**Hand-over note: visit to a sensor test laboratory**

They test antennas, cameras and inertial sensors on moving mounts, and want a table that moves a load every way: a six-axis Stewart motion platform. Small simulator builders ask us for the same thing. I expect 50 a year.

What they need:

- Payload 100 kg, centred. Fixtures go on with M8 screws and change often, without loosening the machine itself.
- A clear opening of at least 300 mm in the middle of the moving plate, for the specimen's cables.
- From mid-height, one motion at a time: 200 mm of heave overall, surge and sway ±150 mm, roll and pitch ±15°, yaw ±25°.
- Heave at 200 mm/s and 4 m/s², in short programs, up to four hours a day.
- At its lowest, the top is no more than 850 mm above the floor. Standing level, the machine fits in a 1.4 m circle.
- No more than 130 kg.
- Dry indoor room, 10 to 35 °C. The concrete floor isn't flat; their fitters use M12 anchors.
- One 230 V single-phase outlet, 32 A. Rated motor power is 2,400 W.
- No room for a separate cabinet. The electrics must be serviceable with the payload in place.
- If power fails, the load must not sink, and the machine must still know its position afterwards.
- An operator's stop outside the reach of the motion, and a connection for a gate switch. Electrics to IEC 60204-1. Their computer talks Ethernet.

Price: middle of the market. They compare us with simulator equipment, not with precision hexapods, but won't take a hobby machine.

For whoever picks this up: we have our own machining and assembly, and the usual suppliers for sheet metal, welding, castings, extrusions, plastics, printed parts, plating and circuit boards. Motion and control components can be bought from stock.

**Design reasoning**

## What the motions ask of each leg

I put the lower joints in three pairs, 530 mm from the middle, and the upper pairs at 320 mm. Both are 158 mm apart. Each leg then spans 341 mm sideways.

With legs of 700 to 900 mm, the height between joints runs from √(700² − 341²) = 611 to √(900² − 341²) = 833 mm. That gives 222 mm of heave. From mid-stroke the same lengths allow 194 mm of sway, 19.5° of roll or pitch and 34° of yaw. So 200 mm of stroke is enough.

I allow 20 kg for ring, joints and rods. Level and at its lowest, a leg carries 120 × 9.81 / (6 × 0.873) = 225 N. At 4 m/s² upward it is 316 N. Tilted mixes are worse: about 0.9 kN by estimate, still to be tested.

## Main choices

| Choice | Taken | Rejected | Why |
|---|---|---|---|
| Leg | Motor folded beside the barrel | Motor in line | Loses a 58 mm belt box, gains about 170 mm of motor and coupling: 812 mm closed. On the same joints the top is at 876 mm, over the limit |
| Screw | Ball screw | Trapezoidal | At about 35% efficiency the same motor gives 560 N, under the 0.9 kN estimate |
| Joints | Crossed pins | Ball-type rod ends | These tilt about 15° each way; the lower joint swings through some 54° about one axis alone |
| Joint bearings | PTFE-lined bushes | Needle rollers | The joints only rock, and rocking rollers dent their tracks |
| Base plate | 15 mm aluminium, 28 kg | 10 mm steel, 54 kg | Steel brings the machine to 136 kg |
| Electrics | Under a cover between the legs | Below the plate | Service would mean lifting machine and payload |

## A drive that holds, and remembers

2,400 W over six legs is 400 W each: a 60 mm servo with 1.27 N m rated and 3.8 N m peak. On a 5 mm lead at 82% it pushes 2π × 1.27 × 0.82 / 0.005 = 1.3 kN, and 3.9 kN at peak. Each drive is limited to the rated torque, to spare the buffers and the outlet's breaker. The leg's other parts are still reckoned for the peak, in case a new drive is fitted without that setting; the buffers aren't, so it must be set before the leg moves. At 3,000 rpm the leg moves at 250 mm/s, which lifts the ring at 270 mm/s or more.

A ball screw runs back under load, so every motor has a spring-applied brake. The level load asks only 225 × 5 / 2π = 179 N mm of it. A battery-less absolute encoder keeps the position.

A 15 mm toothed belt joins motor and screw 1:1. At peak torque its strands differ by 3.8 / 0.0159 = 240 N. With some tension left in the slack strand I count 260 N on the screw, 18.5 mm from the centre of the first bearing. That bends the 12 mm journal to 260 × 18.5 / 170 = 28 MPa. The bearing housing therefore reaches down through the belt box's roof, to keep this lever short. The motor slides ±1.5 mm in slots to tension the belt.

## One bore to keep the leg straight

The barrel is a 56 mm square profile with a 44 mm honed bore. That bore centres bearing housing, piston and front cap. The piston is 150 mm long; at full extension its lower wear ring is still 165 mm from the middle of the rod's bush. A 6 mm steel key stops the piston from turning with the screw.

Rubber buffers are the hard stops, 5 mm beyond the stroke at each end.

## Joints that turn far without locking

With a universal joint at each end and a keyed slide between, a leg has only five freedoms, and six such legs would lock the ring. A swivel in the rod's end adds the sixth.

The upper shaft stands out of its housing so that the fork can swing below the ring. The price is leverage: the pin lies 43 mm from the middle of the front bush, and the bushes are 24 mm apart. At peak the front bush takes 3.9 × 67 / 24 = 10.9 kN, about 65 MPa on its supported length, of 140 allowed. The 20 mm shaft bends to 3,900 × 43 / 785 = 214 MPa, so it is alloy steel.

## Payload above, uneven floor below

The ring is 660 mm across with a 350 mm opening. Six stainless pins locate it on the joint housings. Each has an M8 thread for the payload, so the ring's own screws stay tight. The pin's wider shank is trapped under the ring and can't be pulled through.

Six feet carry the base plate. At three corners a hollow screw is run down to the floor, and an M12 anchor passes through it and clamps on its top. The anchor's force goes straight to the floor and doesn't bend the plate.

## Electrics and leads

Six drives stand on a bent rack, with switchgear on a rail behind. They draw 6 × 4 A, about 25 A with the 24 V supply. Slots in one wall and a fan in the opposite wall move the air.

A pendant on a 5 m lead carries stop and reset; a second socket takes the gate switch. Both work a two-channel safety relay, which cuts the drives' torque, the contactor and the brakes' supply. Encoders and controller stay alive.

Each leg's leads are clipped to its belt box, so only the loops below flex. They plug in between the brackets and continue in shut ducts under the plate. No cable goes to the ring.

## Materials and processes at 50 a year

That is 300 legs: too few for moulding or die-casting tools, enough for one extrusion. The barrel needs 139 m a year, about 525 kg.

| Pieces | Material | Process | Effect on the shape |
|---|---|---|---|
| Base plate, ring | Aluminium 6061 | Laser, router | Flat, worked from the faces |
| Belt box, covers, caps, housings of the leg | Aluminium 6061 | Milling | Pockets with round corners |
| Barrel | Aluminium 6063 | Extrusion, boring, honing | Switch grooves and screw channels come with the profile |
| Brackets, forks, upper housings | Steel C45 | Milling | Straight cheeks, through bores |
| Joint pins, trunnions, upper shaft | 42CrMo4 | Turning, grinding | Relief grooves at the threads |
| Rod, rod end | Steel C45 | Turning | Fine threads, one axis |
| Guide and swivel bushes | Phosphor bronze | Turning | Pressed in |
| Cover, ducts | Stainless 304, 1.5 mm | Laser, bending; cover also welded | Constant thickness |
| Drive rack | Aluminium 5052, 3 mm | Laser, bending | One bend |

Motors, drives, ball screws, bearings, belts, dry bushes, seals, switches and switchgear are bought.

## Building it, and getting back in

Each leg is built on the bench from its bearing housing outward: bearings, screw, piston, barrel, cap, rod end, then belt box and motor. The belt is set before its cover closes. Base, brackets and electrics are assembled separately. The legs then go onto their crosses, a jig holds them, and the ring is lowered on.

All wired walls stay on the base. The rest of the cover is a hood: four screws out, and it slides forward between the front legs with the payload in place. A plugged port in each barrel reaches a grease nipple in the piston, just above the ball nut, when the leg is closed.

## Check against the brief

| Target | Verdict |
|---|---|
| 100 kg payload | 225 N a leg when level, of 1.3 kN; tilted mixes to be tested |
| M8 fixtures, 300 mm opening | Met: six M8 threads, 350 mm |
| Heave, sway, tilt, yaw | Met: 222 mm of the 200 asked, ±194 mm of ±150, ±19.5° of ±15°, ±34° of ±25° |
| 200 mm/s | Met: 270 mm/s at the slowest height |
| 4 m/s², four hours a day | To be tested; 316 N leaves about 1 kN for turning rotor and screw. The lives of ball screw and dry bushes have still to be worked out |
| 850 mm high, 1.4 m circle | Met: 750 mm, about 1.24 m |
| 130 kg | 110 kg by estimate; to be weighed |
| Uneven floor, M12 anchors | Met for about 5 mm of unevenness: a foot's thread can go 3 mm further into the plate where the floor is high, and the hollow screws can go 2 mm lower before their tops sink below the plate's surface. How uneven their floor is must be asked of the laboratory |
| 230 V, 32 A, 2,400 W | Met with the drives limited to rated torque: 6 × 4 A, about 25 A with the 24 V supply. At three times that torque all six would draw 72 A for seconds, which may trip the outlet's breaker |
| Electrics inside, serviceable | Met for the drives; reach to the switchgear behind them to be tested |
| Power failure | Brake and encoder fitted. The brake's rated holding torque must be checked against a tilted mix, where 0.9 kN asks 900 × 5 / 2π = 716 N mm; then holding is to be tested |
| Stop, gate switch, Ethernet | Provided; the stop's 5 m lead takes it well past the ring's edge, which from mid-height sways out to 330 + 194 = 524 mm from the middle |
| IEC 60204-1, room temperature | To be tested |
| Middle price | Not costed |

Weak spots, the last two still open:

- The overhung upper shaft loads its front bush with 2.8 times the leg's force.
- In the worst mix, with all buffers squeezed, the barrels clear the cover by an estimated 3 mm. The cover's bending and welding tolerances must be set against that before release; if they use it up, the cover has to become narrower.
- A buffer is estimated to take 11 J in 4 mm. A full peak push over that distance alone would bring 3,900 × 0.004 = 15.6 J, so the drives are limited to rated torque, where the push brings 1,300 × 0.004 = 5.2 J. The buffers aren't proven even so: whether the load and the turning screw keep within the other 5.8 J has still to be worked out, and overruns must then be tested with that limit before release. The limit also costs the legs their reserve above 1.3 kN.

design.py (build123d, millimetres) builds the pieces and their assembly, and ends with product, the parts list, where each made piece names the folder of its shop programs. Its other words: bodies: what moves as one, the first standing still; joins: how the copies of a body hold; joints: a tree, each at 0 in the pose drawn; loops: pins that close a linkage; couples: gears, screws, belts and cables; cables: drawn only; order: each copy with the way it comes from, and how far; show: about six seconds of the product at work; carries: the load of its use; yearly: how many are made in a year; spec: the ratings, loads, sizes and flows of such a product; drives: what moves each axis; tools: tool points with their payload. Part 1 of 3:

FILE: design.py
"""Six-axis Stewart motion platform: six folded servo cylinders carry a ring above a base plate, with the drives under a cover between them."""
import math

from build123d import *


# Plates and joint centres
FOOT_H, FOOT_D = 40, 50  # levelling feet
# At each corner a hollow levelling screw is run down to the floor and locked. An M12 floor anchor passes through it and clamps on its top, so the plate bears none of that force.
ANCHOR_R, ANCHOR_THREAD, ANCHOR_HOLE, ANCHOR_TOP = 540, 24, 13.5, 2
BASE_T, BASE_LONG, BASE_SHORT = 15, 382, 572  # thickness; from the middle to a long and to a short edge
DECK = FOOT_H + BASE_T
RING_D, RING_OPENING, RING_T = 660, 350, 12
PAIR = 79  # half the spacing of two joints, on both plates
LOWER_R, UPPER_R, SEAT_R = 530, 320, 275  # from the middle to lower joints, upper joints and the ring's hole groups
JOINT_H = 36  # from a plate to its joint centres
SEAT_HOLES = [(x, y) for x in (-25, 25) for y in (-12.5, 12.5)]
SEAT_DOWELS, SEAT_W = [(-25, 0), (25, 0)], 64
CLOSED, STROKE, SPARE = 700, 200, 5  # a leg's shortest length between joint centres, its stroke, and the way on to each buffer
RING_Z, RING_X, RING_YAW = DECK + 695, 4, -2
TURNS = (0, 120, 240)
# The free joints follow every mix of leg lengths, even with the buffers squeezed by 4: that takes -49 to 5, 38, -43 to 54 and 79 degrees, and meets no dead point.
# The buffers are the only end stops: in the worst mix the barrels clear the cover by 23 within the stroke, by 12 as the buffers are met, and by 3 with all of them squeezed.
TRUNNION_SWING, LOWER_SWING, UPPER_SWING, SHAFT_SWING = (-55, 44), (-39, 39), (-45, 90), (-100, 100)  # from upright or square

# Forks, pins and crosses: z = 0 is the joint's centre
FORK_W, FORK_GAP, PIN_D, SIDE_PLAY = 36, 22, 12, 0.2
PIN_BUSH_D, PIN_BUSH_L = 14, 20  # wrapped bush to ISO 3547
PIN_HEAD_D, PIN_HEAD_H, PIN_THREAD, PIN_END = 20, 2, 10, 27.5
PIN_SHOULDER = FORK_W / 2 + 0.1  # the nut tightens on the pin, and doesn't pinch the fork
CROSS_D, CROSS_END, CROSS_PILOT, CROSS_TAP = 28, 24.5, 5, 12
EAR_R, EAR_IN, EAR_OUT, BRACKET_FOOT, BRACKET_TOE = 16, 25, 33, 8, 20
TRUNNION_D, EAR_SEAT, EAR_FLANGE_D, EAR_FLANGE_T = 15, 17, 23, 1  # flanged dry bush to ISO 3547: 23 MPa at peak thrust, of the 140 that it bears
SHAFT_D, SHAFT_SEAT, SHAFT_FLANGE_D, SHAFT_FLANGE_T, SHAFT_BUSH_L = 20, 23, 30, 1.5, 10  # two of the same kind: 65 MPa on the front one at peak thrust
BUSH_CHAMFER = 1.2  # clears the bend under a wrapped bush's flange, which needs 0.9
TRUNNION_SHIM, SHAFT_SHIM = (14, 8, 0.5), (18, 12, 1)  # DIN 988, at each journal's end: picked in steps of 0.1 to leave 0.02 to 0.12 of end play
SCREW_BEARING = (12, 28, 8)  # 7001, a matched pair set back to back
TRUNNION_HEAD_D, TRUNNION_HEAD, END_PLAY, STUD_THREAD, STUD_L = 24, 3, 0.05, 8, 10  # the head covers its bush's flange: 17 MPa. Trunnions and lower pin tighten on their shoulders
TRUNNION_SEAT = EAR_OUT + EAR_FLANGE_T + END_PLAY
TRUNNION_JOURNAL = TRUNNION_SEAT - CROSS_END + CROSS_PILOT - TRUNNION_SHIM[2]
SOCKET_AF, SOCKET_DEPTH = 5, 4  # for a 5 mm hexagon key
LOWER_CHEEK, LOWER_BLEND, LOWER_THROAT, FLANGE_T, FLANGE_L = 12, 8.5, 31, 6, 56
LOWER_PILOT = FORK_GAP / 2 + 3  # the lower pin enters the inner cheek so far, and is screwed into the rest of it
LOWER_BACK = LOWER_PILOT + STUD_L
FORK_HOLES, FORK_DOWEL = [(x, y) for x in (-12, 12) for y in (-21, 21)], 8
UPPER_CHEEK, FORK_THROAT, FORK_HEEL = 16, 26, 42
RAMP_Y, RAMP_ANGLE = 6, 22  # on the ring's side the throat falls away, to clear shaft and housing
SHAFT_NOSE, SHAFT_FLAT, SHAFT_THREAD, SHAFT_TAIL, COLLAR_D, COLLAR_T = 17, 33, 12, 8.5, 31, 3  # all behind the flats
HOUSING_R, HOUSING_FOOT, HOUSING_BLEND = 17, 12, 8.5
HOUSING_TOE, HOUSING_FRONT, HOUSING_BACK, HOUSING_DOWEL = 26, 38, 72, 19  # from the fork pin inward, and from the locating pin on to the dowel
SHAFT_SHOULDER, COLLAR_Z = HOUSING_FRONT - SHAFT_FLANGE_T, HOUSING_BACK + SHAFT_FLANGE_T + END_PLAY
JOURNAL_END, SHAFT_END = COLLAR_Z - SHAFT_SHIM[2], COLLAR_Z + COLLAR_T + SHAFT_TAIL
OVERHANG = UPPER_R - SEAT_R
LOCATOR_D, LOCATOR_H, LOCATOR_SHANK, LOCATOR_L, PAYLOAD_THREAD = 18, 11, 22, 8, 8  # the wider shank is trapped under the ring
HOUSING_DOWEL_HOLE, RING_DOWEL_HOLE = 9, 8  # blind holes for a dowel 16 long

# Cylinder, closed: z runs from the lower joint along the leg, x toward the motor
LID_Z, BOX_Z, ROOF_Z, BOX_TOP, BARREL_Z, CAP_Z, CAP_TOP = 50, 60, 98, 108, 134, 596, 611
BOX_X0, BOX_X1, BOX_W, BOX_CORNER = -37, 101, 64, 1.5
MOTOR_X, BELT_TAKE_UP, MOTOR_RECESS, DOWEL_DEPTH = 65, 1.5, 3.5, 8
POCKET_X0, POCKET_X1, POCKET_W, BAY_L, BAY_W, BAY_Z, HUB_PASS = -26, 88, 44, 14.5, 59, 100, 30
BAR_W, BAR_L, BAR_T, BAR_CORNER, TENSION_THREAD = 10, 58, 6, 3, 3  # two tapped bars take the motor's screws: 55 MPa on the roof. A screw in the end wall draws the outer one, and stays as its stop
TENSION_Z = BAY_Z - BAR_T / 2
CLIP_Z, CLIP_D, CLIP_W, CLIP_TAB, CLIP_SCREW, CLIP_TAP = 100, 16, 15, 1.6, -15, 8  # a P-clip on the box's inner end grips all four leads
POWER_LEAD, ENCODER_LEAD, SWITCH_LEAD = 6.5, 5, 2.4
LID_HOLES, LID_DOWELS = [(x, y) for x in (-30, MOTOR_X) for y in (-26.5, 26.5)], [(0, -27), (56, 27)]
BARREL_W, BARREL_CORNER, BORE, TIE = 56, 8, 44, 21  # one honed bore centres the bearing housing, the piston and the cap
BORE_MOUTH, BORE_LEAD = 45.5, 2  # leads the wear rings in
TIE_HOLES = [(x, y) for x in (-TIE, TIE) for y in (-TIE, TIE)]
GROOVE_AT, GROOVE_D, GROOVE_MOUTH, GROOVE_SINK = 10, 4.2, 2.6, 3  # C-grooves for 4 mm cylinder switches
FLUTE_AT, FLUTE_W, FLUTE_DEPTH = 17.5, 1.6, 0.8
KEY_W, KEY_X, KEY_Z0, KEY_Z1 = 6, 17.5, 194, 573
KEY_SLOT, KEY_SLOT_X = KEY_W + 0.1, KEY_X - 0.6
KEY_SCREWS = [568 - 26 * k for k in range(15)]
BREATHER_Z = 178  # behind the motor
BLOCK_CORNER, CAP_SPIGOT_Z = 3, 584
HOUSING_TOP, HOUSING_PILOT, PILOT_PLAY, PILOT_L, LEDGE_BORE, LEDGE_T = 152, 40, 0.3, 14, 24, 4  # the pilot carries the bearings down through the box's roof, to the pulley
GLAND_GAP = 1  # under the gland's flange, so that its nose clamps even the narrowest matched pair
GLAND_D, GLAND_Z, GLAND_TOP, GLAND_BORE, GLAND_PCD = 43, HOUSING_TOP + GLAND_GAP, 159, 23, 36
GLAND_HOLES = [(GLAND_PCD / 2 * math.cos(a), GLAND_PCD / 2 * math.sin(a)) for a in (math.radians(45 + 90 * k) for k in range(4))]
BEARING_Z = BOX_TOP - PILOT_L + LEDGE_T
BEARING_TOP = BEARING_Z + 2 * SCREW_BEARING[2]
BUFFER_D, BUFFER_BORE, BUFFER_T = 40, 29, 10
STRIKER_D, STRIKER_BORE, STRIKER_T = 41, 22, 3  # spreads the ball nut's blow over the whole lower buffer
BUSH_D, BUSH_L, WIPER_D, WIPER_H, ROD_PASS = 29, 20, 33, 5, 26
ROD_D, ROD_PLAY, ROD_BORE, ROD_THREAD, ROD_THREAD_L = 25, 0.1, 18, 22, 24
PISTON_D, PISTON_L, PISTON_PILOT, PISTON_TAP = 43, 150, 8, 27
PISTON_Z = CAP_SPIGOT_Z - BUFFER_T - SPARE - STROKE - PISTON_L
WEAR_T, WEAR_PLAY, WEAR_W, WEAR_AT, MAGNET_ROOT, MAGNET_W, MAGNET_AT = 1.5, 0.15, 10, (5, PISTON_L - 15), 37, 5, 60
WEAR_ROOT = BORE - WEAR_PLAY - 2 * WEAR_T
GREASE_AT, NIPPLE_SINK, PORT_THREAD = 28, 4.5, 8  # with the leg closed, a port in the barrel faces a nipple in the piston, just above the ball nut
PORT_Z = PISTON_Z + GREASE_AT
NUT_D, NUT_L, NUT_NOSE, NUT_NOSE_L, NOSE_TAP, NOSE_DRILL = 32.5, 42, 26, 12, 15, 20  # ball nut 16 x 5
PISTON_LOCKS = [(8, NUT_NOSE / 2), (PISTON_L - 22, ROD_THREAD / 2)]  # set screws on the nut's and the rod's thread: height, radius of the tip
SCREW_D, SCREW_LEAD, SCREW_TOP, SCREW_TIP, TIP_L, GUIDE_L, GUIDE_PLAY = 16, 5, 555, 8, 9, 14, 0.4
# Pulleys HTD 20-5M-15, with one flange each, on opposite sides, so that the belt slides on straight. It is set to 110 N a strand (340 Hz), and pulls 260 N at peak torque:
# 18.5 from the first bearing, that is 28 MPa on the screw's plain journal. The locknut's thread lies beyond the belt, where nothing bends it.
PULLEY_Z, PULLEY_TOP, PULLEY_D, PULLEY_TEETH, PULLEY_FLANGE, FLANGE_SHEET, HUB_D = 73, 93, 30.7, 20, 36, 1.25, 26
BELT_Z, BELT_W, BELT_FLOAT, BELT_PITCH, PULLEY_KEY_Z = 76, 15, 0.75, 5, 85
PULLEY_KEY, PULLEY_KEY_L, PULLEY_KEY_SINK, PULLEY_SPACER_BORE = 4, 12, 2.5, 12.1  # DIN 6885
SCREW_END, JOURNAL_Z = 63.5, PULLEY_Z + 4  # thread and relief run on under the pulley, so the locknut clamps pulley, spacer and inner rings against the shoulder
MOTOR_PULLEY_Z, END_WASHER = BELT_Z - BELT_FLOAT - FLANGE_SHEET, (20, 5.5, 3)
THRUST_H, NECK_D, NECK_L, END_SEAT, END_THREAD, END_THREAD_L, END_AF, END_FLAT_Z = 1.5, 20, 8.5, 64, 20, 26, 22, 5  # END_SEAT: from the upper pin down to the rod
SWIVEL_D, SWIVEL_L, SWIVEL_BUSH_D, SWIVEL_BUSH_L, SWIVEL_PLAY = 10, 50, 13, 44, 0.04  # shoulder screw ISO 7379
END_L = END_SEAT - FORK_HEEL - THRUST_H
SWIVEL_FLANGE = SWIVEL_L - END_THREAD_L - END_L - THRUST_H - SWIVEL_PLAY  # faced to the measured stack
ROD_Z = PISTON_Z + PISTON_L - PISTON_PILOT
ROD_L = CLOSED - END_SEAT - ROD_Z
SWITCH_L, SWITCH_SCREW, SWITCH_X = 24, 9, GROOVE_SINK - BARREL_W / 2
SWITCHES = [(side * GROOVE_AT, PISTON_Z + MAGNET_AT + MAGNET_W / 2 + out) for side, out in ((-1, 0), (1, STROKE))]
STRIP_Z, STRIP_SLIT = 160, 1.6  # from here up to each switch a strip shuts its lead into the groove

# Servo motor, 60 mm frame: z = 0 is its flange
MOTOR_W, MOTOR_PILOT, MOTOR_PCD, MOTOR_SHAFT, MOTOR_SHAFT_L = 60, 50, 70, 14, 30
MOTOR_SHOULDER, MOTOR_SHOULDER_Z, MOTOR_TAP = 17, -4, 12
MOTOR_FLANGE, MOTOR_BELL, MOTOR_BODY_W, MOTOR_BODY, MOTOR_CAP_W, MOTOR_L = 7, 14, 55, 100, 54, 130
MOTOR_BOLT = MOTOR_PCD / 2 / math.sqrt(2)
MOTOR_HOLES = [(x, y) for x in (-MOTOR_BOLT, MOTOR_BOLT) for y in (-MOTOR_BOLT, MOTOR_BOLT)]
BARS = (MOTOR_X - MOTOR_BOLT, MOTOR_X + MOTOR_BOLT)
OUTLET_X, OUTLET_L, POWER_OUTLET, ENCODER_OUTLET = 38, 23, 66, 104

# Cover: it stands centred on the base's screw holes. Its two back walls carry all that is wired, and stay on the base;
# the welded hood is open toward them: with its four screws out it slides forward between the front legs, and is set on the floor.
SHEET_T, BEND_R, COVER_FLAT, EAVE, LEAN, SLOPE_L, COVER_FOOT, SEAM_GAP = 1.5, 1.5, 294, 162, 45, 92, 22, 0.1
COVER_SCREW_R = COVER_FLAT + 14
WALL_HALF = (COVER_FLAT - SHEET_T) * math.tan(math.pi / 6) - SEAM_GAP / 2
RIM_FLAT = COVER_FLAT - SLOPE_L * math.sin(math.radians(LEAN)) - SHEET_T * math.cos(math.radians(LEAN))
RIM_Z = EAVE + SLOPE_L * math.cos(math.radians(LEAN)) - SHEET_T * math.sin(math.radians(LEAN))
RIM_HALF = RIM_FLAT * math.tan(math.pi / 6) - SEAM_GAP / 2
VENT_WALL, CONTROL_WALL, FAN_WALL, PLAIN_WALLS = 30, 150, 210, (90, 270, 330)
BACK_WALLS, BACK_GAP, BACK_SCREWS = (CONTROL_WALL, FAN_WALL), 1.2, (-150, 0, 150)
LEDGE_L, LEDGE_W = 220, 20  # the hood's top rests on the back walls
VENT_L, VENT_W, VENTS = 42, 6, [(66 * (i - 1.5), 45 + 30 * k) for i in range(4) for k in range(3)]
FAN_W, FAN_T, FAN_Z, FAN_SLOT = 80, 25, 80, 5
FAN_HOLES = [(x, FAN_Z + z) for x in (-35.75, 35.75) for z in (-35.75, 35.75)]  # 80 mm fan
FAN_SLOTS = [(8 * k, 2 * math.sqrt(38**2 - (8 * k) ** 2)) for k in range(-4, 5)]
PANEL_D, INLET_D, PANEL_PLAY, PANEL_Z = 22, 32, 0.5, 110  # IEC 60947-5-1 cut-outs, and a larger one for the inlet
NOTCH_W, NOTCH_DEPTH = 3.2, 1.8  # the standard's key notch, in which each device's nib keeps it from turning
INLET_X = -122
ISOLATOR_X, PENDANT_X, GUARD_X, LAMP_X, NETWORK_X = PANEL_X = (-62, -24, 24, 85, 125)
COVER_EARTH, HOOD_EARTH, STUD_FLANGE = (-110, 60), (200, -30), 0.8

PENDANT_AT, PENDANT_L, PENDANT_W, PENDANT_H, PENDANT_GLAND, BUTTON_X, SAFETY_PLUG_L = (300, 830), 106, 68, 53, 22, 22, 48

# Electrics, above the deck
RACK_T, RACK_R, RACK_W, RACK_Y, RACK_END, RACK_H = 3, 4, 400, 40, 210, 196
RACK_HOLES = [(x, y) for x in (-155, 155) for y in (65, 195)]
DRIVE_W, DRIVE_L, DRIVE_H, DRIVE_Z, DRIVE_TAB = 40, 150, 150, 32, 4
DRIVE_X = [55 * (k - 2.5) for k in range(6)]
DRIVE_HOLES = (-7, DRIVE_H + 7)
RAIL_Y, RAIL_L, RAIL_W, RAIL_H, RAIL_HOLES = 140, 390, 35, 7.5, (-150, 0, 150)  # top-hat rail to EN 60715
MODULES = {"Controller": (-156, 70, 100, 70), "Power supply": (-99, 40, 125, 113), "Safety relay": (-63, 23, 99, 104), "Terminal block": (-24, 50, 60, 45), "Contactor": (26, 45, 77, 80),
           "Supply breaker": (60, 18, 85, 70), "Mains filter": (94, 45, 110, 80), "Breaker": (137, 36, 85, 70), "Earth block": (175, 36, 60, 45)}  # x, width, length, height
BOARD_L, BOARD_W, BOARD_T, BOARD_X, BOARD_Z, SPACER_L = 160, 80, 1.6, 55, 135, 12
BOARD_HOLES = [(x, y) for x in (-75, 0, 75) for y in (-35, 35)]
BRAKE_TERMINALS, BRAKE_ROW = [-62 + 23 * k + 9 * (k > 2) for k in range(6)], 22
SERVICE_TERMINALS, SERVICE_ROW = [-62 + 23 * k + 9 * (k > 2) for k in range(6)], -24
GROMMET_R, GROMMET_HOLE, CLAMP_R, CLAMP_T = 245, 36, 312, 3
DUCT_IN, DUCT_OUT, DUCT_W, DUCT_H, DUCT_FLANGE, DUCT_GAP, DUCT_TAP = 218, 500, 70, 30, 18, 0.5, 10  # a shut tray under the plate, from each pair's sockets to its grommet
DUCT_HOLES = [(x, y) for x in (260, 460) for y in (-44, 44)]
SOCKET_T, POWER_R, ENCODER_R, SWITCH_R = 17, 478, 449, 425  # receptacles between the brackets of a pair, each kind of its own size
SOCKET_H, PLUG_TOP = 14, 48
BASE_EARTH, RACK_EARTH, LUG_T, WASHER_T = (228, 80), (180, 60), 1, 0.6
DRIVE_PORTS = {"motor": (-9, 16), "mains": (-9, 42), "logic": (-9, 68), "STO": (-9, 93), "brake": (-9, 118), "encoder": (9, 22), "switches": (9, 52), "bus in": (9, 84), "bus out": (9, 110)}
PORT_L, PANEL_DEPTH = 8, 40

# Metric screws: pitch, clearance hole, counterbore, head diameter, key
PITCH = {3: 0.5, 4: 0.7, 5: 0.8, 6: 1.0, 8: 1.25, 10: 1.5, 12: 1.0, 16: 1.5, 20: 1.5, 24: 1.5}
CLEAR = {3: 3.4, 4: 4.5, 5: 5.5, 6: 6.6}
CBORE = {3: 6, 4: 8, 5: 9.5, 6: 10.5}
HEAD = {3: 5.5, 4: 7, 5: 8.5, 6: 10}
SUNK_HEAD = {3: 6.72, 4: 8.96}  # ISO 10642
KEY_AF = {3: 2.5, 4: 3, 5: 4, 6: 5}
TAP_DEPTH = {3: 9, 4: 13, 5: 16}  # blind threads in aluminium
CLINCH_HOLE, STANDOFF_HOLE = 5.4, 4.2
LEAD_IN, EDGE, HEAD_SINK, SLIP, RUNNING, PRESS = 0.5, 0.3, 0.2, 0.04, 0.03, 0.03
DOWEL_TIGHT, DOWEL_SLIP = -0.02, 0.05  # reamed holes against their dowels
SWIVEL_BORE = SWIVEL_D + PRESS  # closes as its bush is pressed in
SPIGOT_D = BORE - SLIP
ON, UNDER = (Align.CENTER, Align.CENTER, Align.MIN), (Align.CENTER, Align.CENTER, Align.MAX)
FLIP, TO_X, TO_Y = Rot(180, 0, 0), Rot(0, 90, 0), Rot(-90, 0, 0)  # z turned to -z, +x and +y


# ---------------------------------------------------------------- where things stand

def ring_at(x=0, y=0, lift=0, roll=0, pitch=0, yaw=0):
    return Pos(x, y, RING_Z + lift) * Rot(0, 0, yaw) * Rot(roll, pitch, 0)


class Leg:
    """The frames of one leg's links. turn picks a pair on the ring, hand its left or right joint."""

    def __init__(self, turn, hand, ring):
        self.turn, self.hand = turn, hand
        self.corner = Pos(0, 0, DECK) * Rot(0, 0, turn - 90 + 60 * hand)
        self.bracket = self.corner * Pos(LOWER_R, -hand * PAIR, JOINT_H)
        self.housing = ring * Rot(0, 0, turn) * Pos(hand * PAIR, -UPPER_R, -JOINT_H)
        self.low, self.top = self.bracket.position, self.housing.position
        self.along, self.length = (self.top - self.low).normalized(), (self.top - self.low).length
        self.trunnion, self.inward = Plane(self.bracket).y_dir, Plane(self.housing).y_dir
        self.lower_pin = self.trunnion.cross(self.along).normalized()
        self.upper_pin = self.inward.cross(self.along).normalized() * hand
        self.cross = Plane(self.low, self.lower_pin, self.trunnion).location
        self.barrel = Plane(self.low, self.lower_pin, self.along).location
        self.motor = self.barrel * Pos(MOTOR_X, 0, BOX_TOP)
        self.rod = self.barrel * Pos(0, 0, self.length - CLOSED)
        self.fork = Plane(self.top, self.upper_pin, self.along).location
        self.shaft = Plane(self.top, self.upper_pin, self.inward).location

    def socket(self, r):
        return self.corner * Pos(r, -self.hand * SOCKET_T)


def legs_for(ring):
    return [Leg(turn, hand, ring) for turn in TURNS for hand in (-1, 1)]


def spots(places, points):
    """Points (x, y) of each of these frames, seen from above."""
    return [tuple((place * Pos(*p)).position)[:2] for place in places for p in points]


def wall_place(turn):
    return Pos(0, BACK_GAP if turn in BACK_WALLS else 0, DECK) * Rot(0, 0, turn)


def wall_at(turn, x=0, z=0):
    """On the outside of a cover wall, with z pointing out."""
    return wall_place(turn) * Pos(x, -COVER_FLAT, z) * Rot(90, 0, 0)


RING = ring_at(x=RING_X, yaw=RING_YAW)
LEGS = legs_for(RING)
BRACKETS = [g.bracket for g in LEGS]
SEATS = [Rot(0, 0, g.turn) * Pos(g.hand * PAIR, -SEAT_R) for g in LEGS]
RING_DOWELS = spots(SEATS, [(0, HOUSING_DOWEL)])
HOOD_HOLES = spots(map(wall_place, (VENT_WALL, *PLAIN_WALLS)), [(0, -COVER_SCREW_R)])
BACK_HOLES = spots(map(wall_place, BACK_WALLS), [(x, -COVER_SCREW_R) for x in BACK_SCREWS])
CORNERS = [Rot(0, 0, turn - 30) for turn in TURNS]
DUCTS = [corner * Pos(0, 0, FOOT_H) for corner in CORNERS]
CLAMPS = [duct * Pos(CLAMP_R, 0) * FLIP for duct in DUCTS]
GROMMETS, ANCHORS = spots(CORNERS, [(GROMMET_R, 0)]), spots(CORNERS, [(ANCHOR_R, 0)])
POWER_SOCKETS, SIGNAL_SOCKETS, SWITCH_SOCKETS = [[g.socket(r) for g in LEGS] for r in (POWER_R, ENCODER_R, SWITCH_R)]
PENDANT = Pos(*PENDANT_AT)
RACK = Pos(0, 0, DECK)
BOARD = Plane((BOARD_X, RACK_Y + SPACER_L, DECK + BOARD_Z), (-1, 0, 0), (0, 1, 0)).location
RAIL_SCREWS = [(x, RAIL_Y) for x in RAIL_HOLES]
DRIVE_SCREWS = [(x, DRIVE_Z + z) for x in DRIVE_X for z in DRIVE_HOLES]
SPACERS = [(BOARD_X - x, BOARD_Z + y) for x, y in BOARD_HOLES]
M5_HOLES = HOOD_HOLES + BACK_HOLES + RACK_HOLES + RAIL_SCREWS + [BASE_EARTH, RACK_EARTH] + spots(CLAMPS, [(0, 0)])


# ---------------------------------------------------------------- features that many pieces share

def outline(*corners):
    """A sketch through corners (x, y), or (x, y, radius) where they are rounded."""
    with BuildSketch() as s:
        with BuildLine():
            Polyline([c[:2] for c in corners], close=True)
        make_face()
        for x, y, r in (c for c in corners if len(c) > 2):
            fillet(s.vertices().sort_by_distance((x, y, 0))[0], r)
    return s.sketch


def square(w, corner):
    """A square with chamfered corners."""
    with BuildSketch() as s:
        Rectangle(w, w)
        chamfer(s.vertices(), corner)
    return s.sketch


def layer(sketch, z0, z1, plane=Plane.XY, mode=Mode.ADD):
    extrude(plane.offset(z0) * sketch, z1 - z0, dir=plane.z_dir, mode=mode)


def turned(*profile, mode=Mode.ADD):
    """Revolves a profile of (diameter, z), or (diameter, z, radius), about z."""
    revolve(Plane.XZ * outline(*[(d / 2, *rest) for d, *rest in profile]), Axis.Z, mode=mode)


def sleeve(d, bore, z0, z1, edge=EDGE):
    turned((bore, z0), (d - 2 * edge, z0), (d, z0 + edge), (d, z1 - edge), (d - 2 * edge, z1), (bore, z1))


def holes(points, d, z0, z1, plane=Plane.XY):
    with Locations(plane.offset(z0)), Locations(*points):
        Cylinder(d / 2, z1 - z0, align=ON, mode=Mode.SUBTRACT)


def lead_in(points, d, plane, size=LEAD_IN):
    """Chamfers the mouths of bores in a face whose z points out."""
    with Locations(plane), Locations(*points):
        Cone(d / 2 - 0.1, d / 2 + size, size + 0.1, align=UNDER, mode=Mode.SUBTRACT)


def tapped(points, d, plane):
    """Blind threads in a face whose z points out, drilled two pitches deeper."""
    holes(points, d, -TAP_DEPTH[d], 0, plane)
    holes(points, d - PITCH[d], -TAP_DEPTH[d] - 2 * PITCH[d], 0, plane)


def counterbored(points, d, depth, plane):
    holes(points, CLEAR[d], -depth, 0, plane)
    holes(points, CBORE[d], -d - HEAD_SINK, 0, plane)


def hexagon(af):
    with BuildSketch() as s:
        RegularPolygon(af / 2, 6, major_radius=False)
    return s.sketch


def key_socket(z):
    """A broached hexagon, sunk upward from z, in a pilot hole that leaves room for the chips."""
    layer(hexagon(SOCKET_AF), z, z + SOCKET_DEPTH, mode=Mode.SUBTRACT)
    holes([(0, 0)], SOCKET_AF + 0.1, z, z + SOCKET_DEPTH + 1)


def flats(af, z0, z1):
    with Locations(*[(side * (af / 2 + 5), 0, z0) for side in (-1, 1)]):
        Box(10, 40, z1 - z0, align=ON, mode=Mode.SUBTRACT)


def top(z):
    return Plane.XY.offset(z)


def bottom(z):
    return Plane((0, 0, z), (1, 0, 0), (0, 0, -1))


def face_x(x):
    """The face at x that looks away from the middle."""
    return Plane((x, 0, 0), (0, 1, 0), (math.copysign(1, x), 0, 0))


def face_y(y):
    return Plane((0, y, 0), (1, 0, 0), (0, math.copysign(1, y), 0))


def mirrored(points):
    return [(x, -y) for x, y in points]


CENTRE = [(0, 0)]


# ---------------------------------------------------------------- plates

def base_outline():
    half = (BASE_SHORT - BASE_LONG / 2) / math.cos(math.pi / 6)
    return outline(*[(*p, 4) for p in spots([Rot(0, 0, turn) for turn in TURNS], [(-half, -BASE_LONG), (half, -BASE_LONG)])])


def make_base_plate():
    with BuildPart() as p:
        layer(base_outline(), -BASE_T, 0)
        chamfer(p.faces().sort_by(Axis.Z)[-1].edges(), 1)
        holes(spots(BRACKETS, SEAT_HOLES), 6, -BASE_T, 0)
        holes(spots(BRACKETS, SEAT_DOWELS), 6 + DOWEL_TIGHT, -BASE_T, 0)
        holes(spots(BRACKETS, CENTRE), 10, -BASE_T, 0)  # for the feet
        holes(M5_HOLES, 5, -BASE_T, 0)
        holes(spots(POWER_SOCKETS, CENTRE), 20, -BASE_T, 0)  # M20 x 1.5
        holes(spots(SIGNAL_SOCKETS, CENTRE), 16, -BASE_T, 0)  # M16 x 1.5
        holes(spots(SWITCH_SOCKETS, CENTRE), 12, -BASE_T, 0)  # M12 x 1
        holes(GROMMETS, GROMMET_HOLE, -BASE_T, 0)
        holes(ANCHORS, ANCHOR_THREAD, -BASE_T, 0)  # M24 x 1.5
        holes(spots(CORNERS, DUCT_HOLES), 5, -BASE_T, DUCT_TAP - BASE_T)
        holes(spots(CORNERS, DUCT_HOLES), 5 - PITCH[5], -BASE_T, DUCT_TAP + 2 * PITCH[5] - BASE_T)
    return p.part


def make_top_ring():
    with BuildPart() as p:
        turned((RING_OPENING, 0), (RING_D, 0), (RING_D, RING_T - 1), (RING_D - 2, RING_T), (RING_OPENING + 2, RING_T), (RING_OPENING, RING_T - 1))
        counterbored(spots(SEATS, SEAT_HOLES), 6, RING_T, top(RING_T))
        holes(spots(SEATS, CENTRE), LOCATOR_D, 0, RING_T)
        lead_in(spots(SEATS, CENTRE), LOCATOR_D, top(RING_T))
        lead_in(mirrored(spots(SEATS, CENTRE)), LOCATOR_D, bottom(0))
        holes(RING_DOWELS, 6 + DOWEL_SLIP, 0, RING_DOWEL_HOLE)
        lead_in(mirrored(RING_DOWELS), 6 + DOWEL_SLIP, bottom(0))
    return p.part


def make_cable_duct():
    """A tray with a flange along each side and a flap at each end; its open corners drain it."""
    t, w, out = SHEET_T, DUCT_W / 2, BEND_R + SHEET_T
    side = [(w + DUCT_FLANGE, 0), (w - t, 0, out), (w - t, t - DUCT_H, BEND_R)], [(w, -DUCT_H, out), (w, -t, BEND_R), (w + DUCT_FLANGE, -t)]
    other = [[(-y, *rest) for y, *rest in run[::-1]] for run in side]
    with BuildPart() as p:
        layer(outline(*side[0], *other[0], *other[1], *side[1]), DUCT_IN + out, DUCT_OUT - out, Plane.YZ)
        for x, way in ((DUCT_IN, 1), (DUCT_OUT, -1)):
            root = x + way * 2 * out
            layer(outline((x, -DUCT_GAP), (x, -DUCT_H, out), (root, -DUCT_H), (root, t - DUCT_H), (x + way * t, t - DUCT_H, BEND_R), (x + way * t, -DUCT_GAP)), out - w, w - out, Plane.XZ)
        holes(DUCT_HOLES, CLEAR[5], -t, 0)
    return p.part


# ---------------------------------------------------------------- lower joint

def bracket_foot():
    w = SEAT_W / 2
    return outline((-w, -BRACKET_TOE, 3), (-EAR_R, -EAR_OUT), (EAR_R, -EAR_OUT), (w, -BRACKET_TOE, 3), (w, BRACKET_TOE, 3), (EAR_R, EAR_OUT), (-EAR_R, EAR_OUT), (-w, BRACKET_TOE, 3))


def cheek(r, heel):
    """A round-ended cheek about its pin, straight from there down to heel."""
    with BuildSketch() as s:
        Circle(r)
        Rectangle(2 * r, heel, align=(Align.CENTER, Align.MAX))
    return s.sketch


def make_base_bracket():
    with BuildPart() as p:
        layer(bracket_foot(), -JOINT_H, BRACKET_FOOT - JOINT_H)
        for y in (-EAR_OUT, EAR_IN):
            layer(cheek(EAR_R, JOINT_H - 1), y, y + EAR_OUT - EAR_IN, Plane.XZ)
        holes(CENTRE, EAR_SEAT, -EAR_OUT, EAR_OUT, Plane.XZ)
        for side in (-1, 1):
            lead_in(CENTRE, EAR_SEAT, face_y(side * EAR_OUT), BUSH_CHAMFER)
        holes(SEAT_HOLES, CLEAR[6], -JOINT_H, 0)
        holes(SEAT_DOWELS, 6 + DOWEL_SLIP, -JOINT_H, 0)
    return p.part


def pin_bore():
    """The seat of the pin's bush, chamfered where it opens on the two flats for the fork's cheeks."""
    half = (FORK_GAP - SIDE_PLAY) / 2
    holes(CENTRE, PIN_BUSH_D, -CROSS_D, CROSS_D, Plane.YZ)
    for side in (-1, 1):
        lead_in(CENTRE, PIN_BUSH_D, face_x(side * half))


def cross_half():
    """Outside and bore of one end of the cross, as (diameter, z) from the end inward."""
    pilot = CROSS_END - CROSS_PILOT
    return ([(CROSS_D - 3, CROSS_END), (CROSS_D, CROSS_END - 1.5)],
            [(TRUNNION_D + 1, CROSS_END), (TRUNNION_D, CROSS_END - LEAD_IN), (TRUNNION_D, pilot), (STUD_THREAD, pilot), (STUD_THREAD, pilot - CROSS_TAP), (6.8, pilot - CROSS_TAP)])


def make_cross():
    outside, bore = cross_half()
    half = bore[::-1] + outside
    with BuildPart() as p:
        turned(*half, *[(d, -z) for d, z in half[::-1]])
        flats(FORK_GAP - SIDE_PLAY, -CROSS_END, CROSS_END)
        pin_bore()
    return p.part


def threaded_end(d, pitch, z0, z1):
    """A relief groove at z0, then the thread, then a chamfer at z1."""
    root = d - 1.5 * pitch
    return [(root, z0), (root, z0 + 2), (d, z0 + 2), (d, z1 - 0.75 * pitch), (root, z1)]


def stud_profile(head_d, head_h, d, journal):
    """A head below z = 0, a running journal, and a thread that tightens on the journal's end."""
    d -= RUNNING
    return [(head_d - 1, -head_h), (head_d, 0.5 - head_h), (head_d, 0), (d, 0), (d, journal - 0.3), (d - 0.6, journal), *threaded_end(STUD_THREAD, PITCH[STUD_THREAD], journal, journal + STUD_L)]


def trunnion_profile():
    return stud_profile(TRUNNION_HEAD_D, TRUNNION_HEAD, TRUNNION_D, TRUNNION_JOURNAL)


def make_trunnion():
    with BuildPart() as p:
        turned((0, -TRUNNION_HEAD), *trunnion_profile(), (0, TRUNNION_JOURNAL + STUD_L))
        key_socket(-TRUNNION_HEAD)
    return p.part


def lower_pin_profile():
    return stud_profile(PIN_HEAD_D, PIN_HEAD_H, PIN_D, PIN_SHOULDER + LOWER_PILOT)


def make_lower_pin():
    with BuildPart() as p:
        turned((0, -PIN_HEAD_H), *lower_pin_profile(), (0, PIN_SHOULDER + LOWER_BACK))
        key_socket(-PIN_HEAD_H)
    return p.part


def fork_pin_profile():
    d, head = PIN_D - RUNNING, -FORK_W / 2
    return [(PIN_HEAD_D - 1, head - PIN_HEAD_H), (PIN_HEAD_D, head - PIN_HEAD_H + 0.5), (PIN_HEAD_D, head), (PIN_D + 0.02, head), (PIN_D + 0.02, head + 6), (d, head + 6.5), (d, PIN_SHOULDER - 0.2), (d - 0.4, PIN_SHOULDER),
            *threaded_end(PIN_THREAD, 1, PIN_SHOULDER, PIN_END)]


def make_fork_pin():
    with BuildPart() as p:
        turned((0, -FORK_W / 2 - PIN_HEAD_H), *fork_pin_profile(), (0, PIN_END))
        key_socket(-FORK_W / 2 - PIN_HEAD_H)
    return p.part


def tee(r, blend, half, under, over):
    """A round-ended lug about its bore that blends into a foot between under and over."""
    with BuildSketch() as s:
        add(outline((-r, 0), (r, 0), (r, under, blend), (half, under), (half, over), (-half, over), (-half, under), (-r, under, blend)))
        Circle(r)
    return s.sketch


def lower_fork_side():
    return tee(LOWER_CHEEK, LOWER_BLEND, FLANGE_L / 2, LID_Z - FLANGE_T, LID_Z)


def make_lower_fork():
    with BuildPart() as p:
        layer(lower_fork_side(), -LOWER_BACK, FORK_W / 2, Plane.YZ)
        with Locations((0, 0, LOWER_THROAT)):
            Box(FORK_GAP, FLANGE_L, 2 * LOWER_THROAT, align=UNDER, mode=Mode.SUBTRACT)
        holes(CENTRE, PIN_D, -LOWER_PILOT, FORK_W, Plane.YZ)
        holes(CENTRE, STUD_THREAD, -LOWER_BACK, 0, Plane.YZ)
        lead_in(CENTRE, PIN_D, face_x(FORK_W / 2))
        holes(FORK_HOLES, CLEAR[6], LOWER_THROAT, LID_Z)
        holes(FORK_HOLES, CBORE[6], LOWER_THROAT, LID_Z - FLANGE_T)
        holes(CENTRE, FORK_DOWEL + DOWEL_TIGHT, LOWER_THROAT, LID_Z)
    return p.part


# ---------------------------------------------------------------- cylinder

def box_outline():
    return outline(*[(x, y * BOX_W / 2, BOX_CORNER) for x, y in ((BOX_X0, -1), (BOX_X1, -1), (BOX_X1, 1), (BOX_X0, 1))])


def bay(x):
    with BuildSketch() as s:
        with Locations((x, 0)):
            RectangleRounded(BAY_L, BAY_W, 4.5)
    return s.sketch


def belt_pocket():
    """The room for belt and pulleys, with the bays in which the motor's nut bars slide."""
    with BuildSketch() as s:
        with Locations(((POCKET_X0 + POCKET_X1) / 2, 0)):
            RectangleRounded(POCKET_X1 - POCKET_X0, POCKET_W, 8.5)
        add([bay(x) for x in BARS])
    return s.sketch


def motor_slot(d, x=0, y=0):
    with BuildSketch() as s:
        with Locations((MOTOR_X + x, y)):
            SlotCenterToCenter(2 * BELT_TAKE_UP, d)
    return s.sketch


def make_belt_box():
    with BuildPart() as p:
        layer(box_outline(), BOX_Z, BOX_TOP)
        layer(belt_pocket(), BOX_Z, ROOF_Z, mode=Mode.SUBTRACT)
        for x in BARS:
            layer(bay(x), ROOF_Z, BAY_Z, mode=Mode.SUBTRACT)
        holes(TIE_HOLES, CBORE[5], BOX_Z, ROOF_Z)
        holes(TIE_HOLES, CLEAR[5], ROOF_Z, BOX_TOP)
        holes(CENTRE, HOUSING_PILOT, ROOF_Z, BOX_TOP)
        lead_in(CENTRE, HOUSING_PILOT, top(BOX_TOP))
        layer(motor_slot(MOTOR_PILOT + 0.1), BOX_TOP - MOTOR_RECESS, BOX_TOP, mode=Mode.SUBTRACT)
        layer(motor_slot(HUB_PASS), ROOF_Z, BOX_TOP, mode=Mode.SUBTRACT)
        for x, y in MOTOR_HOLES:
            layer(motor_slot(CLEAR[5], x, y), ROOF_Z, BOX_TOP, mode=Mode.SUBTRACT)
        tapped(mirrored(LID_HOLES), 4, bottom(BOX_Z))
        holes(LID_DOWELS, 4 + DOWEL_SLIP, BOX_Z, BOX_Z + DOWEL_DEPTH)
        holes(LID_DOWELS, 3.8, BOX_Z, BOX_Z + DOWEL_DEPTH + 1)
        holes([(0, TENSION_Z)], CLEAR[TENSION_THREAD], BARS[1], BOX_X1, Plane.YZ)
        lead_in([(0, TENSION_Z)], CLEAR[TENSION_THREAD], face_x(BOX_X1), (SUNK_HEAD[TENSION_THREAD] - CLEAR[TENSION_THREAD]) / 2)
        holes([(CLIP_SCREW, CLIP_Z)], 4, BOX_X0, BOX_X0 + CLIP_TAP, Plane.YZ)
        holes([(CLIP_SCREW, CLIP_Z)], 4 - PITCH[4], BOX_X0, BOX_X0 + CLIP_TAP + 2 * PITCH[4], Plane.YZ)
    return p.part


def nut_bar_outline():
    with BuildSketch() as s:
        RectangleRounded(BAR_W, BAR_L, BAR_CORNER)
    return s.sketch


def make_nut_bar():
    with BuildPart() as p:
        layer(nut_bar_outline(), -BAR_T / 2, BAR_T / 2)
        holes([(0, -MOTOR_BOLT), (0, MOTOR_BOLT)], 5, -BAR_T / 2, BAR_T / 2)
        holes(CENTRE, TENSION_THREAD, -BAR_W / 2, BAR_W / 2, Plane.YZ)
    return p.part


def make_pulley_spacer():
    with BuildPart() as p:
        sleeve(SCREW_D, PULLEY_SPACER_BORE, 0, BEARING_Z - PULLEY_TOP)
    return p.part


def make_belt_cover():
    with BuildPart() as p:
        layer(box_outline(), LID_Z, BOX_Z)
        counterbored(mirrored(LID_HOLES), 4, BOX_Z - LID_Z, bottom(LID_Z))
        holes(FORK_HOLES, 6, LID_Z, BOX_Z)
        holes(CENTRE, FORK_DOWEL + DOWEL_SLIP, LID_Z, BOX_Z)
        holes(LID_DOWELS, 4 + DOWEL_TIGHT, LID_Z, BOX_Z)
    return p.part


def spigot(d, root, end):
    """A round pilot from root to end, with a lead-in."""
    back = end + math.copysign(LEAD_IN, root - end)
    turned((0, root), (d, root), (d, back), (d - 2 * LEAD_IN, end), (0, end))


def make_bearing_housing():
    with BuildPart() as p:
        layer(square(BARREL_W, BLOCK_CORNER), BOX_TOP, BARREL_Z)
        spigot(SPIGOT_D, BARREL_Z, HOUSING_TOP)
        spigot(HOUSING_PILOT - PILOT_PLAY, BOX_TOP, BOX_TOP - PILOT_L)
        holes(CENTRE, LEDGE_BORE, BOX_TOP - PILOT_L, BEARING_Z)
        holes(CENTRE, SCREW_BEARING[1], BEARING_Z, HOUSING_TOP)
        lead_in(CENTRE, SCREW_BEARING[1], top(HOUSING_TOP))
        holes(TIE_HOLES, CLEAR[5], BOX_TOP, BARREL_Z)
        tapped(GLAND_HOLES, 3, top(HOUSING_TOP))
    return p.part


def gland_profile():
    d = SCREW_BEARING[1] - 0.1
    return [(d - 0.6, BEARING_TOP), (d, BEARING_TOP + 0.3), (d, GLAND_Z), (GLAND_D, GLAND_Z), (GLAND_D, GLAND_TOP)]


def make_gland():
    with BuildPart() as p:
        turned((GLAND_BORE, BEARING_TOP), *gland_profile(), (GLAND_BORE, GLAND_TOP))
        counterbored(GLAND_HOLES, 3, GLAND_TOP - GLAND_Z, top(GLAND_TOP))
    return p.part


def barrel_section(bore=BORE):
    """Cylinder profile: fine flutes on all faces, switch grooves on three, and a seat for the key behind the fourth."""
    face = BARREL_W / 2
    with BuildSketch() as s:
        RectangleRounded(BARREL_W, BARREL_W, BARREL_CORNER)
        Circle(bore / 2, mode=Mode.SUBTRACT)
        with Locations((KEY_X + KEY_W / 2, 0)):
            Rectangle(KEY_W, KEY_W + 0.2, mode=Mode.SUBTRACT)
        with Locations(*TIE_HOLES):
            Circle((5 - PITCH[5]) / 2, mode=Mode.SUBTRACT)
        with PolarLocations(face, 4), Locations((0, -FLUTE_AT), (0, FLUTE_AT)):
            Rectangle(2 * FLUTE_DEPTH, FLUTE_W, mode=Mode.SUBTRACT)
        with PolarLocations(face - GROOVE_SINK, 3, start_angle=90, angular_range=270), Locations((0, -GROOVE_AT), (0, GROOVE_AT)):
            Circle(GROOVE_D / 2, mode=Mode.SUBTRACT)
            Rectangle(2 * GROOVE_SINK, GROOVE_MOUTH, align=(Align.MIN, Align.CENTER), mode=Mode.SUBTRACT)
    return s.sketch


def bore_mouths():
    """The lead-in at each end of the barrel's bore as (diameter, z), from the mouth inward."""
    return [[(BORE_MOUTH, mouth), (BORE, mouth + way * BORE_LEAD)] for mouth, way in ((BARREL_Z, 1), (CAP_Z, -1))]


def make_barrel():
    with BuildPart() as p:
        layer(barrel_section(), BARREL_Z, CAP_Z)
        for cone in bore_mouths():
            turned((0, cone[0][1]), *cone, (0, cone[-1][1]), mode=Mode.SUBTRACT)
        holes([(0, PORT_Z)], PORT_THREAD, -BARREL_W, 0, Plane.YZ)
        holes(TIE_HOLES, 5, BARREL_Z, BARREL_Z + TAP_DEPTH[5])
        holes(TIE_HOLES, 5, CAP_Z - TAP_DEPTH[5], CAP_Z)
        counterbored([(0, z) for z in (*KEY_SCREWS, BREATHER_Z)], 3, BARREL_W / 2 - KEY_X, face_x(BARREL_W / 2))
    return p.part


def make_key():
    with BuildPart() as p:
        with Locations((KEY_X + KEY_W / 2, 0, KEY_Z0)):
            Box(KEY_W, KEY_W, KEY_Z1 - KEY_Z0, align=ON)
        holes([(0, z) for z in KEY_SCREWS], 3, KEY_X, KEY_X + KEY_W, Plane.YZ)
    return p.part


def make_front_cap():
    with BuildPart() as p:
        layer(square(BARREL_W, BLOCK_CORNER), CAP_Z, CAP_TOP)
        chamfer(p.faces().sort_by(Axis.Z)[-1].edges(), 1)
        spigot(SPIGOT_D, CAP_Z, CAP_SPIGOT_Z)
        holes(CENTRE, ROD_PASS, CAP_SPIGOT_Z, CAP_TOP)
        holes(CENTRE, BUSH_D, CAP_SPIGOT_Z, CAP_SPIGOT_Z + BUSH_L)
        lead_in(CENTRE, BUSH_D, bottom(CAP_SPIGOT_Z))
        holes(CENTRE, WIPER_D, CAP_TOP - WIPER_H, CAP_TOP)
        lead_in(CENTRE, WIPER_D, top(CAP_TOP))
        counterbored(TIE_HOLES, 5, CAP_TOP - CAP_Z, top(CAP_TOP))
    return p.part


def guide_bush_profile():
    d, bore = BUSH_D + 2 * PRESS, ROD_D + 2 * PRESS  # the bore closes as the bush is pressed in
    return [(d, 0), (d, BUSH_L - 0.5), (d - 1, BUSH_L)], [(bore + 1, 0), (bore, 0.5), (bore, BUSH_L)]


def make_guide_bush():
    outside, bore = guide_bush_profile()
    with BuildPart() as p:
        turned(*outside, *bore[::-1])
    return p.part


def make_buffer():
    with BuildPart() as p:
        Cylinder(BUFFER_D / 2, BUFFER_T, align=ON)
        holes(CENTRE, BUFFER_BORE, 0, BUFFER_T)
    return p.part


def make_buffer_plate():
    with BuildPart() as p:
        Cylinder(STRIKER_D / 2, STRIKER_T, align=ON)
        holes(CENTRE, STRIKER_BORE, 0, STRIKER_T)
    return p.part


def make_tip_guide():
    d = ROD_BORE - GUIDE_PLAY
    with BuildPart() as p:
        turned((SCREW_TIP, 0), (d - 2, 0), (d, 1), (d, GUIDE_L - 1), (d - 2, GUIDE_L), (9, GUIDE_L), (CLEAR[4], GUIDE_L - 2.25), (CLEAR[4], TIP_L), (SCREW_TIP, TIP_L))
    return p.part


# ---------------------------------------------------------------- rod and upper joint

def piston_grooves():
    return [*[(WEAR_ROOT, z, z + WEAR_W) for z in WEAR_AT], (MAGNET_ROOT, MAGNET_AT, MAGNET_AT + MAGNET_W)]

def make_piston():
    seat = PISTON_L - PISTON_PILOT
    with BuildPart() as p:
        sleeve(PISTON_D, ROD_THREAD - 1, 0, PISTON_L, edge=1)
        for root, z0, z1 in piston_grooves():
            turned((root, z0), (BORE, z0), (BORE, z1), (root, z1), mode=Mode.SUBTRACT)
        holes(CENTRE, NUT_NOSE - 1.5, 0, NOSE_DRILL)
        holes(CENTRE, NUT_NOSE, 0, NOSE_TAP)  # M26 x 1.5, for the ball nut
        holes(CENTRE, ROD_THREAD, seat - PISTON_TAP, seat)  # M22 x 1, for the rod
        holes(CENTRE, ROD_D, seat, PISTON_L)
        lead_in(CENTRE, ROD_D, top(PISTON_L))
        holes([(0, z) for z, _ in PISTON_LOCKS], 4, -PISTON_D, 0, Plane.YZ)
        holes([(0, GREASE_AT)], 6, -PISTON_D, 0, Plane.YZ)
        holes([(0, GREASE_AT)], CBORE[6], -PISTON_D, NIPPLE_SINK - PISTON_D / 2, Plane.YZ)
        with Locations((KEY_SLOT_X, 0, 0)):
            Box(KEY_W, KEY_SLOT, PISTON_L, align=(Align.MIN, Align.CENTER, Align.MIN), mode=Mode.SUBTRACT)
    return p.part


def make_rod():
    d, deep = ROD_D - ROD_PLAY, END_THREAD_L + 2
    with BuildPart() as p:
        turned((ROD_BORE, -ROD_THREAD_L), *[(across, -z) for across, z in threaded_end(ROD_THREAD, 1, 0, ROD_THREAD_L)[::-1]], (d, 0), (d, ROD_L - 0.5), (d - 1, ROD_L), (ROD_BORE, ROD_L))
        holes(CENTRE, END_THREAD - 1, ROD_L - deep - 3, ROD_L)
        holes(CENTRE, END_THREAD, ROD_L - deep, ROD_L)  # M20 x 1
    return p.part


def rod_end_profile():
    d = ROD_D - ROD_PLAY
    return [*[(across, -z) for across, z in threaded_end(END_THREAD, 1, 0, END_THREAD_L)[::-1]], (d - 1, 0), (d, 0.5), (d, END_L - NECK_L - 1), (d - 2, END_L - NECK_L), (NECK_D, END_L - NECK_L), (NECK_D, END_L - 0.5), (NECK_D - 1, END_L)]


def make_rod_end():
    with BuildPart() as p:
        turned((SWIVEL_BUSH_D, -END_THREAD_L), *rod_end_profile(), (SWIVEL_BUSH_D, END_L))
        lead_in(CENTRE, SWIVEL_BUSH_D, bottom(-END_THREAD_L))
        flats(END_AF, END_FLAT_Z, END_L)
    return p.part


def swivel_bush_profile():
    d = SWIVEL_BUSH_D + PRESS
    return [(16, -SWIVEL_FLANGE), (16, 0), (d, 0), (d, SWIVEL_BUSH_L - 0.5), (d - 1, SWIVEL_BUSH_L)]


def make_swivel_bush():
    with BuildPart() as p:
        turned((SWIVEL_BORE, -SWIVEL_FLANGE), *swivel_bush_profile(), (SWIVEL_BORE, SWIVEL_BUSH_L))
    return p.part


def make_upper_fork():
    with BuildPart() as p:
        layer(cheek(UPPER_CHEEK, FORK_HEEL), -FORK_W / 2, FORK_W / 2, Plane.YZ)
        with Locations((0, 0, -FORK_THROAT)):
            Box(FORK_GAP, FLANGE_L, 2 * FORK_THROAT, align=ON, mode=Mode.SUBTRACT)
        with Locations(Pos(0, RAMP_Y, -FORK_THROAT) * Rot(RAMP_ANGLE, 0, 0)):
            Box(FORK_GAP, UPPER_CHEEK, FORK_HEEL, align=(Align.CENTER, Align.MIN, Align.CENTER), mode=Mode.SUBTRACT)
        holes(CENTRE, PIN_D, -FORK_W, FORK_W, Plane.YZ)
        for side in (-1, 1):
            lead_in(CENTRE, PIN_D, face_x(side * FORK_W / 2))
        holes(CENTRE, 8, -FORK_HEEL, -FORK_THROAT)  # M8, for the shoulder screw
    return p.part


def upper_shaft_profile():
    d = SHAFT_D - RUNNING
    return [(CROSS_D - 4, -SHAFT_NOSE), (CROSS_D, 2 - SHAFT_NOSE), (CROSS_D, SHAFT_SHOULDER), (d, SHAFT_SHOULDER), (d, JOURNAL_END - LEAD_IN), (d - 2 * LEAD_IN, JOURNAL_END),
            *threaded_end(SHAFT_THREAD, 1, JOURNAL_END, SHAFT_END)]


def make_upper_shaft():
    with BuildPart() as p:
        turned((0, -SHAFT_NOSE), *upper_shaft_profile(), (0, SHAFT_END))
        flats(FORK_GAP - SIDE_PLAY, -SHAFT_NOSE, SHAFT_FLAT)
        pin_bore()
    return p.part


def make_shaft_spacer():
    """The nut clamps it to the shim on the journal's end, and it runs on the back bush's flange."""
    with BuildPart() as p:
        sleeve(COLLAR_D, SHAFT_THREAD + 0.2, 0, COLLAR_T)
    return p.part


def housing_front():
    return tee(HOUSING_R, HOUSING_BLEND, SEAT_W / 2, JOINT_H - HOUSING_FOOT, JOINT_H)


def make_upper_housing():
    with BuildPart() as p:
        layer(housing_front(), -HOUSING_BACK, -HOUSING_TOE, Plane.XZ)
        with Locations((0, HOUSING_FRONT, JOINT_H - HOUSING_FOOT)):
            Box(2 * SEAT_W, HOUSING_FRONT, SEAT_W, align=(Align.CENTER, Align.MAX, Align.MAX), mode=Mode.SUBTRACT)
        holes(CENTRE, SHAFT_SEAT, -HOUSING_BACK, 0, Plane.XZ)
        lead_in(CENTRE, SHAFT_SEAT, face_y(HOUSING_BACK), BUSH_CHAMFER)
        lead_in(CENTRE, SHAFT_SEAT, Plane.XZ.offset(-HOUSING_FRONT), BUSH_CHAMFER)
        holes([(x, y + OVERHANG) for x, y in SEAT_HOLES], 6, HOUSING_R - 5, JOINT_H)
        holes([(0, OVERHANG)], LOCATOR_SHANK, JOINT_H - LOCATOR_L - HEAD_SINK, JOINT_H)
        lead_in([(0, OVERHANG)], LOCATOR_SHANK, top(JOINT_H))
        holes([(0, OVERHANG + HOUSING_DOWEL)], 6 + DOWEL_TIGHT, JOINT_H - HOUSING_DOWEL_HOLE, JOINT_H)
        holes([(0, OVERHANG + HOUSING_DOWEL)], 5.8, JOINT_H - HOUSING_DOWEL_HOLE - 1, JOINT_H)
    return p.part


def locating_pin_profile():
    d, shank = LOCATOR_D - SLIP, LOCATOR_SHANK + PRESS
    return [(shank - 1, -LOCATOR_L), (shank, 0.5 - LOCATOR_L), (shank, 0), (d, 0), (d, LOCATOR_H - 1), (d - 2, LOCATOR_H)]


def make_locating_pin():
    with BuildPart() as p:
        turned((PAYLOAD_THREAD, -LOCATOR_L), *locating_pin_profile(), (PAYLOAD_THREAD, LOCATOR_H))  # a payload's six M8 screws take the blanking screws' place; the ring's own screws stay
    return p.part


# ---------------------------------------------------------------- cover, rack and board

def wall_section():
    """Foot, upright and slope, as (y, z) with the outside toward -y."""
    sin, cos, t, y = math.sin(math.radians(LEAN)), math.cos(math.radians(LEAN)), SHEET_T, -COVER_FLAT
    return outline((y - COVER_FOOT, 0), (y + t, 0, BEND_R + t), (y + t, EAVE - t * math.tan(math.radians(LEAN / 2)), BEND_R), (-RIM_FLAT, RIM_Z),
                   (y + SLOPE_L * sin, EAVE + SLOPE_L * cos), (y, EAVE, BEND_R + t), (y, t, BEND_R), (y - COVER_FOOT, t))


def openings(slots=(), rounds=()):
    """Slots (x, z, length, width) and holes (x, z, diameter) in a wall's upright."""
    with BuildSketch() as s:
        for x, z, length, width in slots:
            with Locations((x, z)):
                SlotOverall(length, width)
        for x, z, d in rounds:
            with Locations((x, z)):
                Circle(d / 2)
    return s.sketch


def vent_openings():
    return openings([(x, z, VENT_L, VENT_W) for x, z in VENTS])


def fan_openings():
    return openings([(0, FAN_Z + z, round(length), FAN_SLOT) for z, length in FAN_SLOTS], [(x, z, CLEAR[4]) for x, z in FAN_HOLES])


def control_openings():
    cut_outs = [*[(x, PANEL_D + PANEL_PLAY) for x in PANEL_X], (INLET_X, INLET_D + PANEL_PLAY)]
    with BuildSketch() as s:
        add(openings(rounds=[*[(x, PANEL_Z, d) for x, d in cut_outs], (*COVER_EARTH, CLEAR[5])]))
        with Locations(*[(x, PANEL_Z + d / 2) for x, d in cut_outs]):
            Rectangle(NOTCH_W, 2 * NOTCH_DEPTH)
    return s.sketch


def wall(cut=None, screws=(0,)):
    slope = Plane((0, -RIM_FLAT, RIM_Z), (1, 0, 0), (0, -math.cos(math.radians(LEAN)), math.sin(math.radians(LEAN))))
    with BuildPart() as p:
        layer(wall_section(), -WALL_HALF, WALL_HALF, Plane.YZ)
        for side in (-1, 1):
            layer(outline((side * WALL_HALF, -SLOPE_L), (side * (WALL_HALF + 1), -SLOPE_L), (side * (WALL_HALF + 1), 1), (side * RIM_HALF, 1), (side * RIM_HALF, 0)), -3, 3, slope, Mode.SUBTRACT)
        holes([(x, -COVER_SCREW_R) for x in screws], CLEAR[5], 0, SHEET_T)
        if cut:
            layer(cut, COVER_FLAT - SHEET_T, COVER_FLAT, Plane.XZ, Mode.SUBTRACT)
    return p.part


def make_plain_wall():
    return wall()


def make_vent_wall():
    return wall(vent_openings())


def make_fan_wall():
    return wall(fan_openings(), BACK_SCREWS)


def make_control_wall():
    return wall(control_openings(), BACK_SCREWS)


def make_ledge():
    """One leg lies behind a wall's slope, the other under the top; the origin is where they meet."""
    sin, cos, t = math.sin(math.radians(LEAN)), math.cos(math.radians(LEAN)), SHEET_T
    y, z = -LEDGE_W * sin, -LEDGE_W * cos
    with BuildPart() as p:
        layer(outline((LEDGE_W, 0), (0, 0, BEND_R + t), (y, z), (y + t * cos, z - t * sin), (t * math.tan(math.radians(45 - LEAN / 2)), -t, BEND_R), (LEDGE_W, -t)), -LEDGE_L / 2, LEDGE_L / 2, Plane.YZ)
    return p.part


def cover_top_outline():
    return hexagon(2 * RIM_FLAT)


def make_cover_top():
    with BuildPart() as p:
        layer(cover_top_outline(), 0, SHEET_T)
    return p.part


def make_drive_rack():
    t = RACK_T
    with BuildPart() as p:
        layer(outline((RACK_END, 0), (RACK_END, t), (RACK_Y + t, t, RACK_R), (RACK_Y + t, RACK_H), (RACK_Y, RACK_H), (RACK_Y, 0, RACK_R + t)), -RACK_W / 2, RACK_W / 2, Plane.YZ)
        holes([*RACK_HOLES, *RAIL_SCREWS, RACK_EARTH], CLEAR[5], 0, t)
        holes(DRIVE_SCREWS, CLINCH_HOLE, -RACK_Y - t, -RACK_Y, Plane.XZ)
        holes(SPACERS, STANDOFF_HOLE, -RACK_Y - t, -RACK_Y, Plane.XZ)
    return p.part
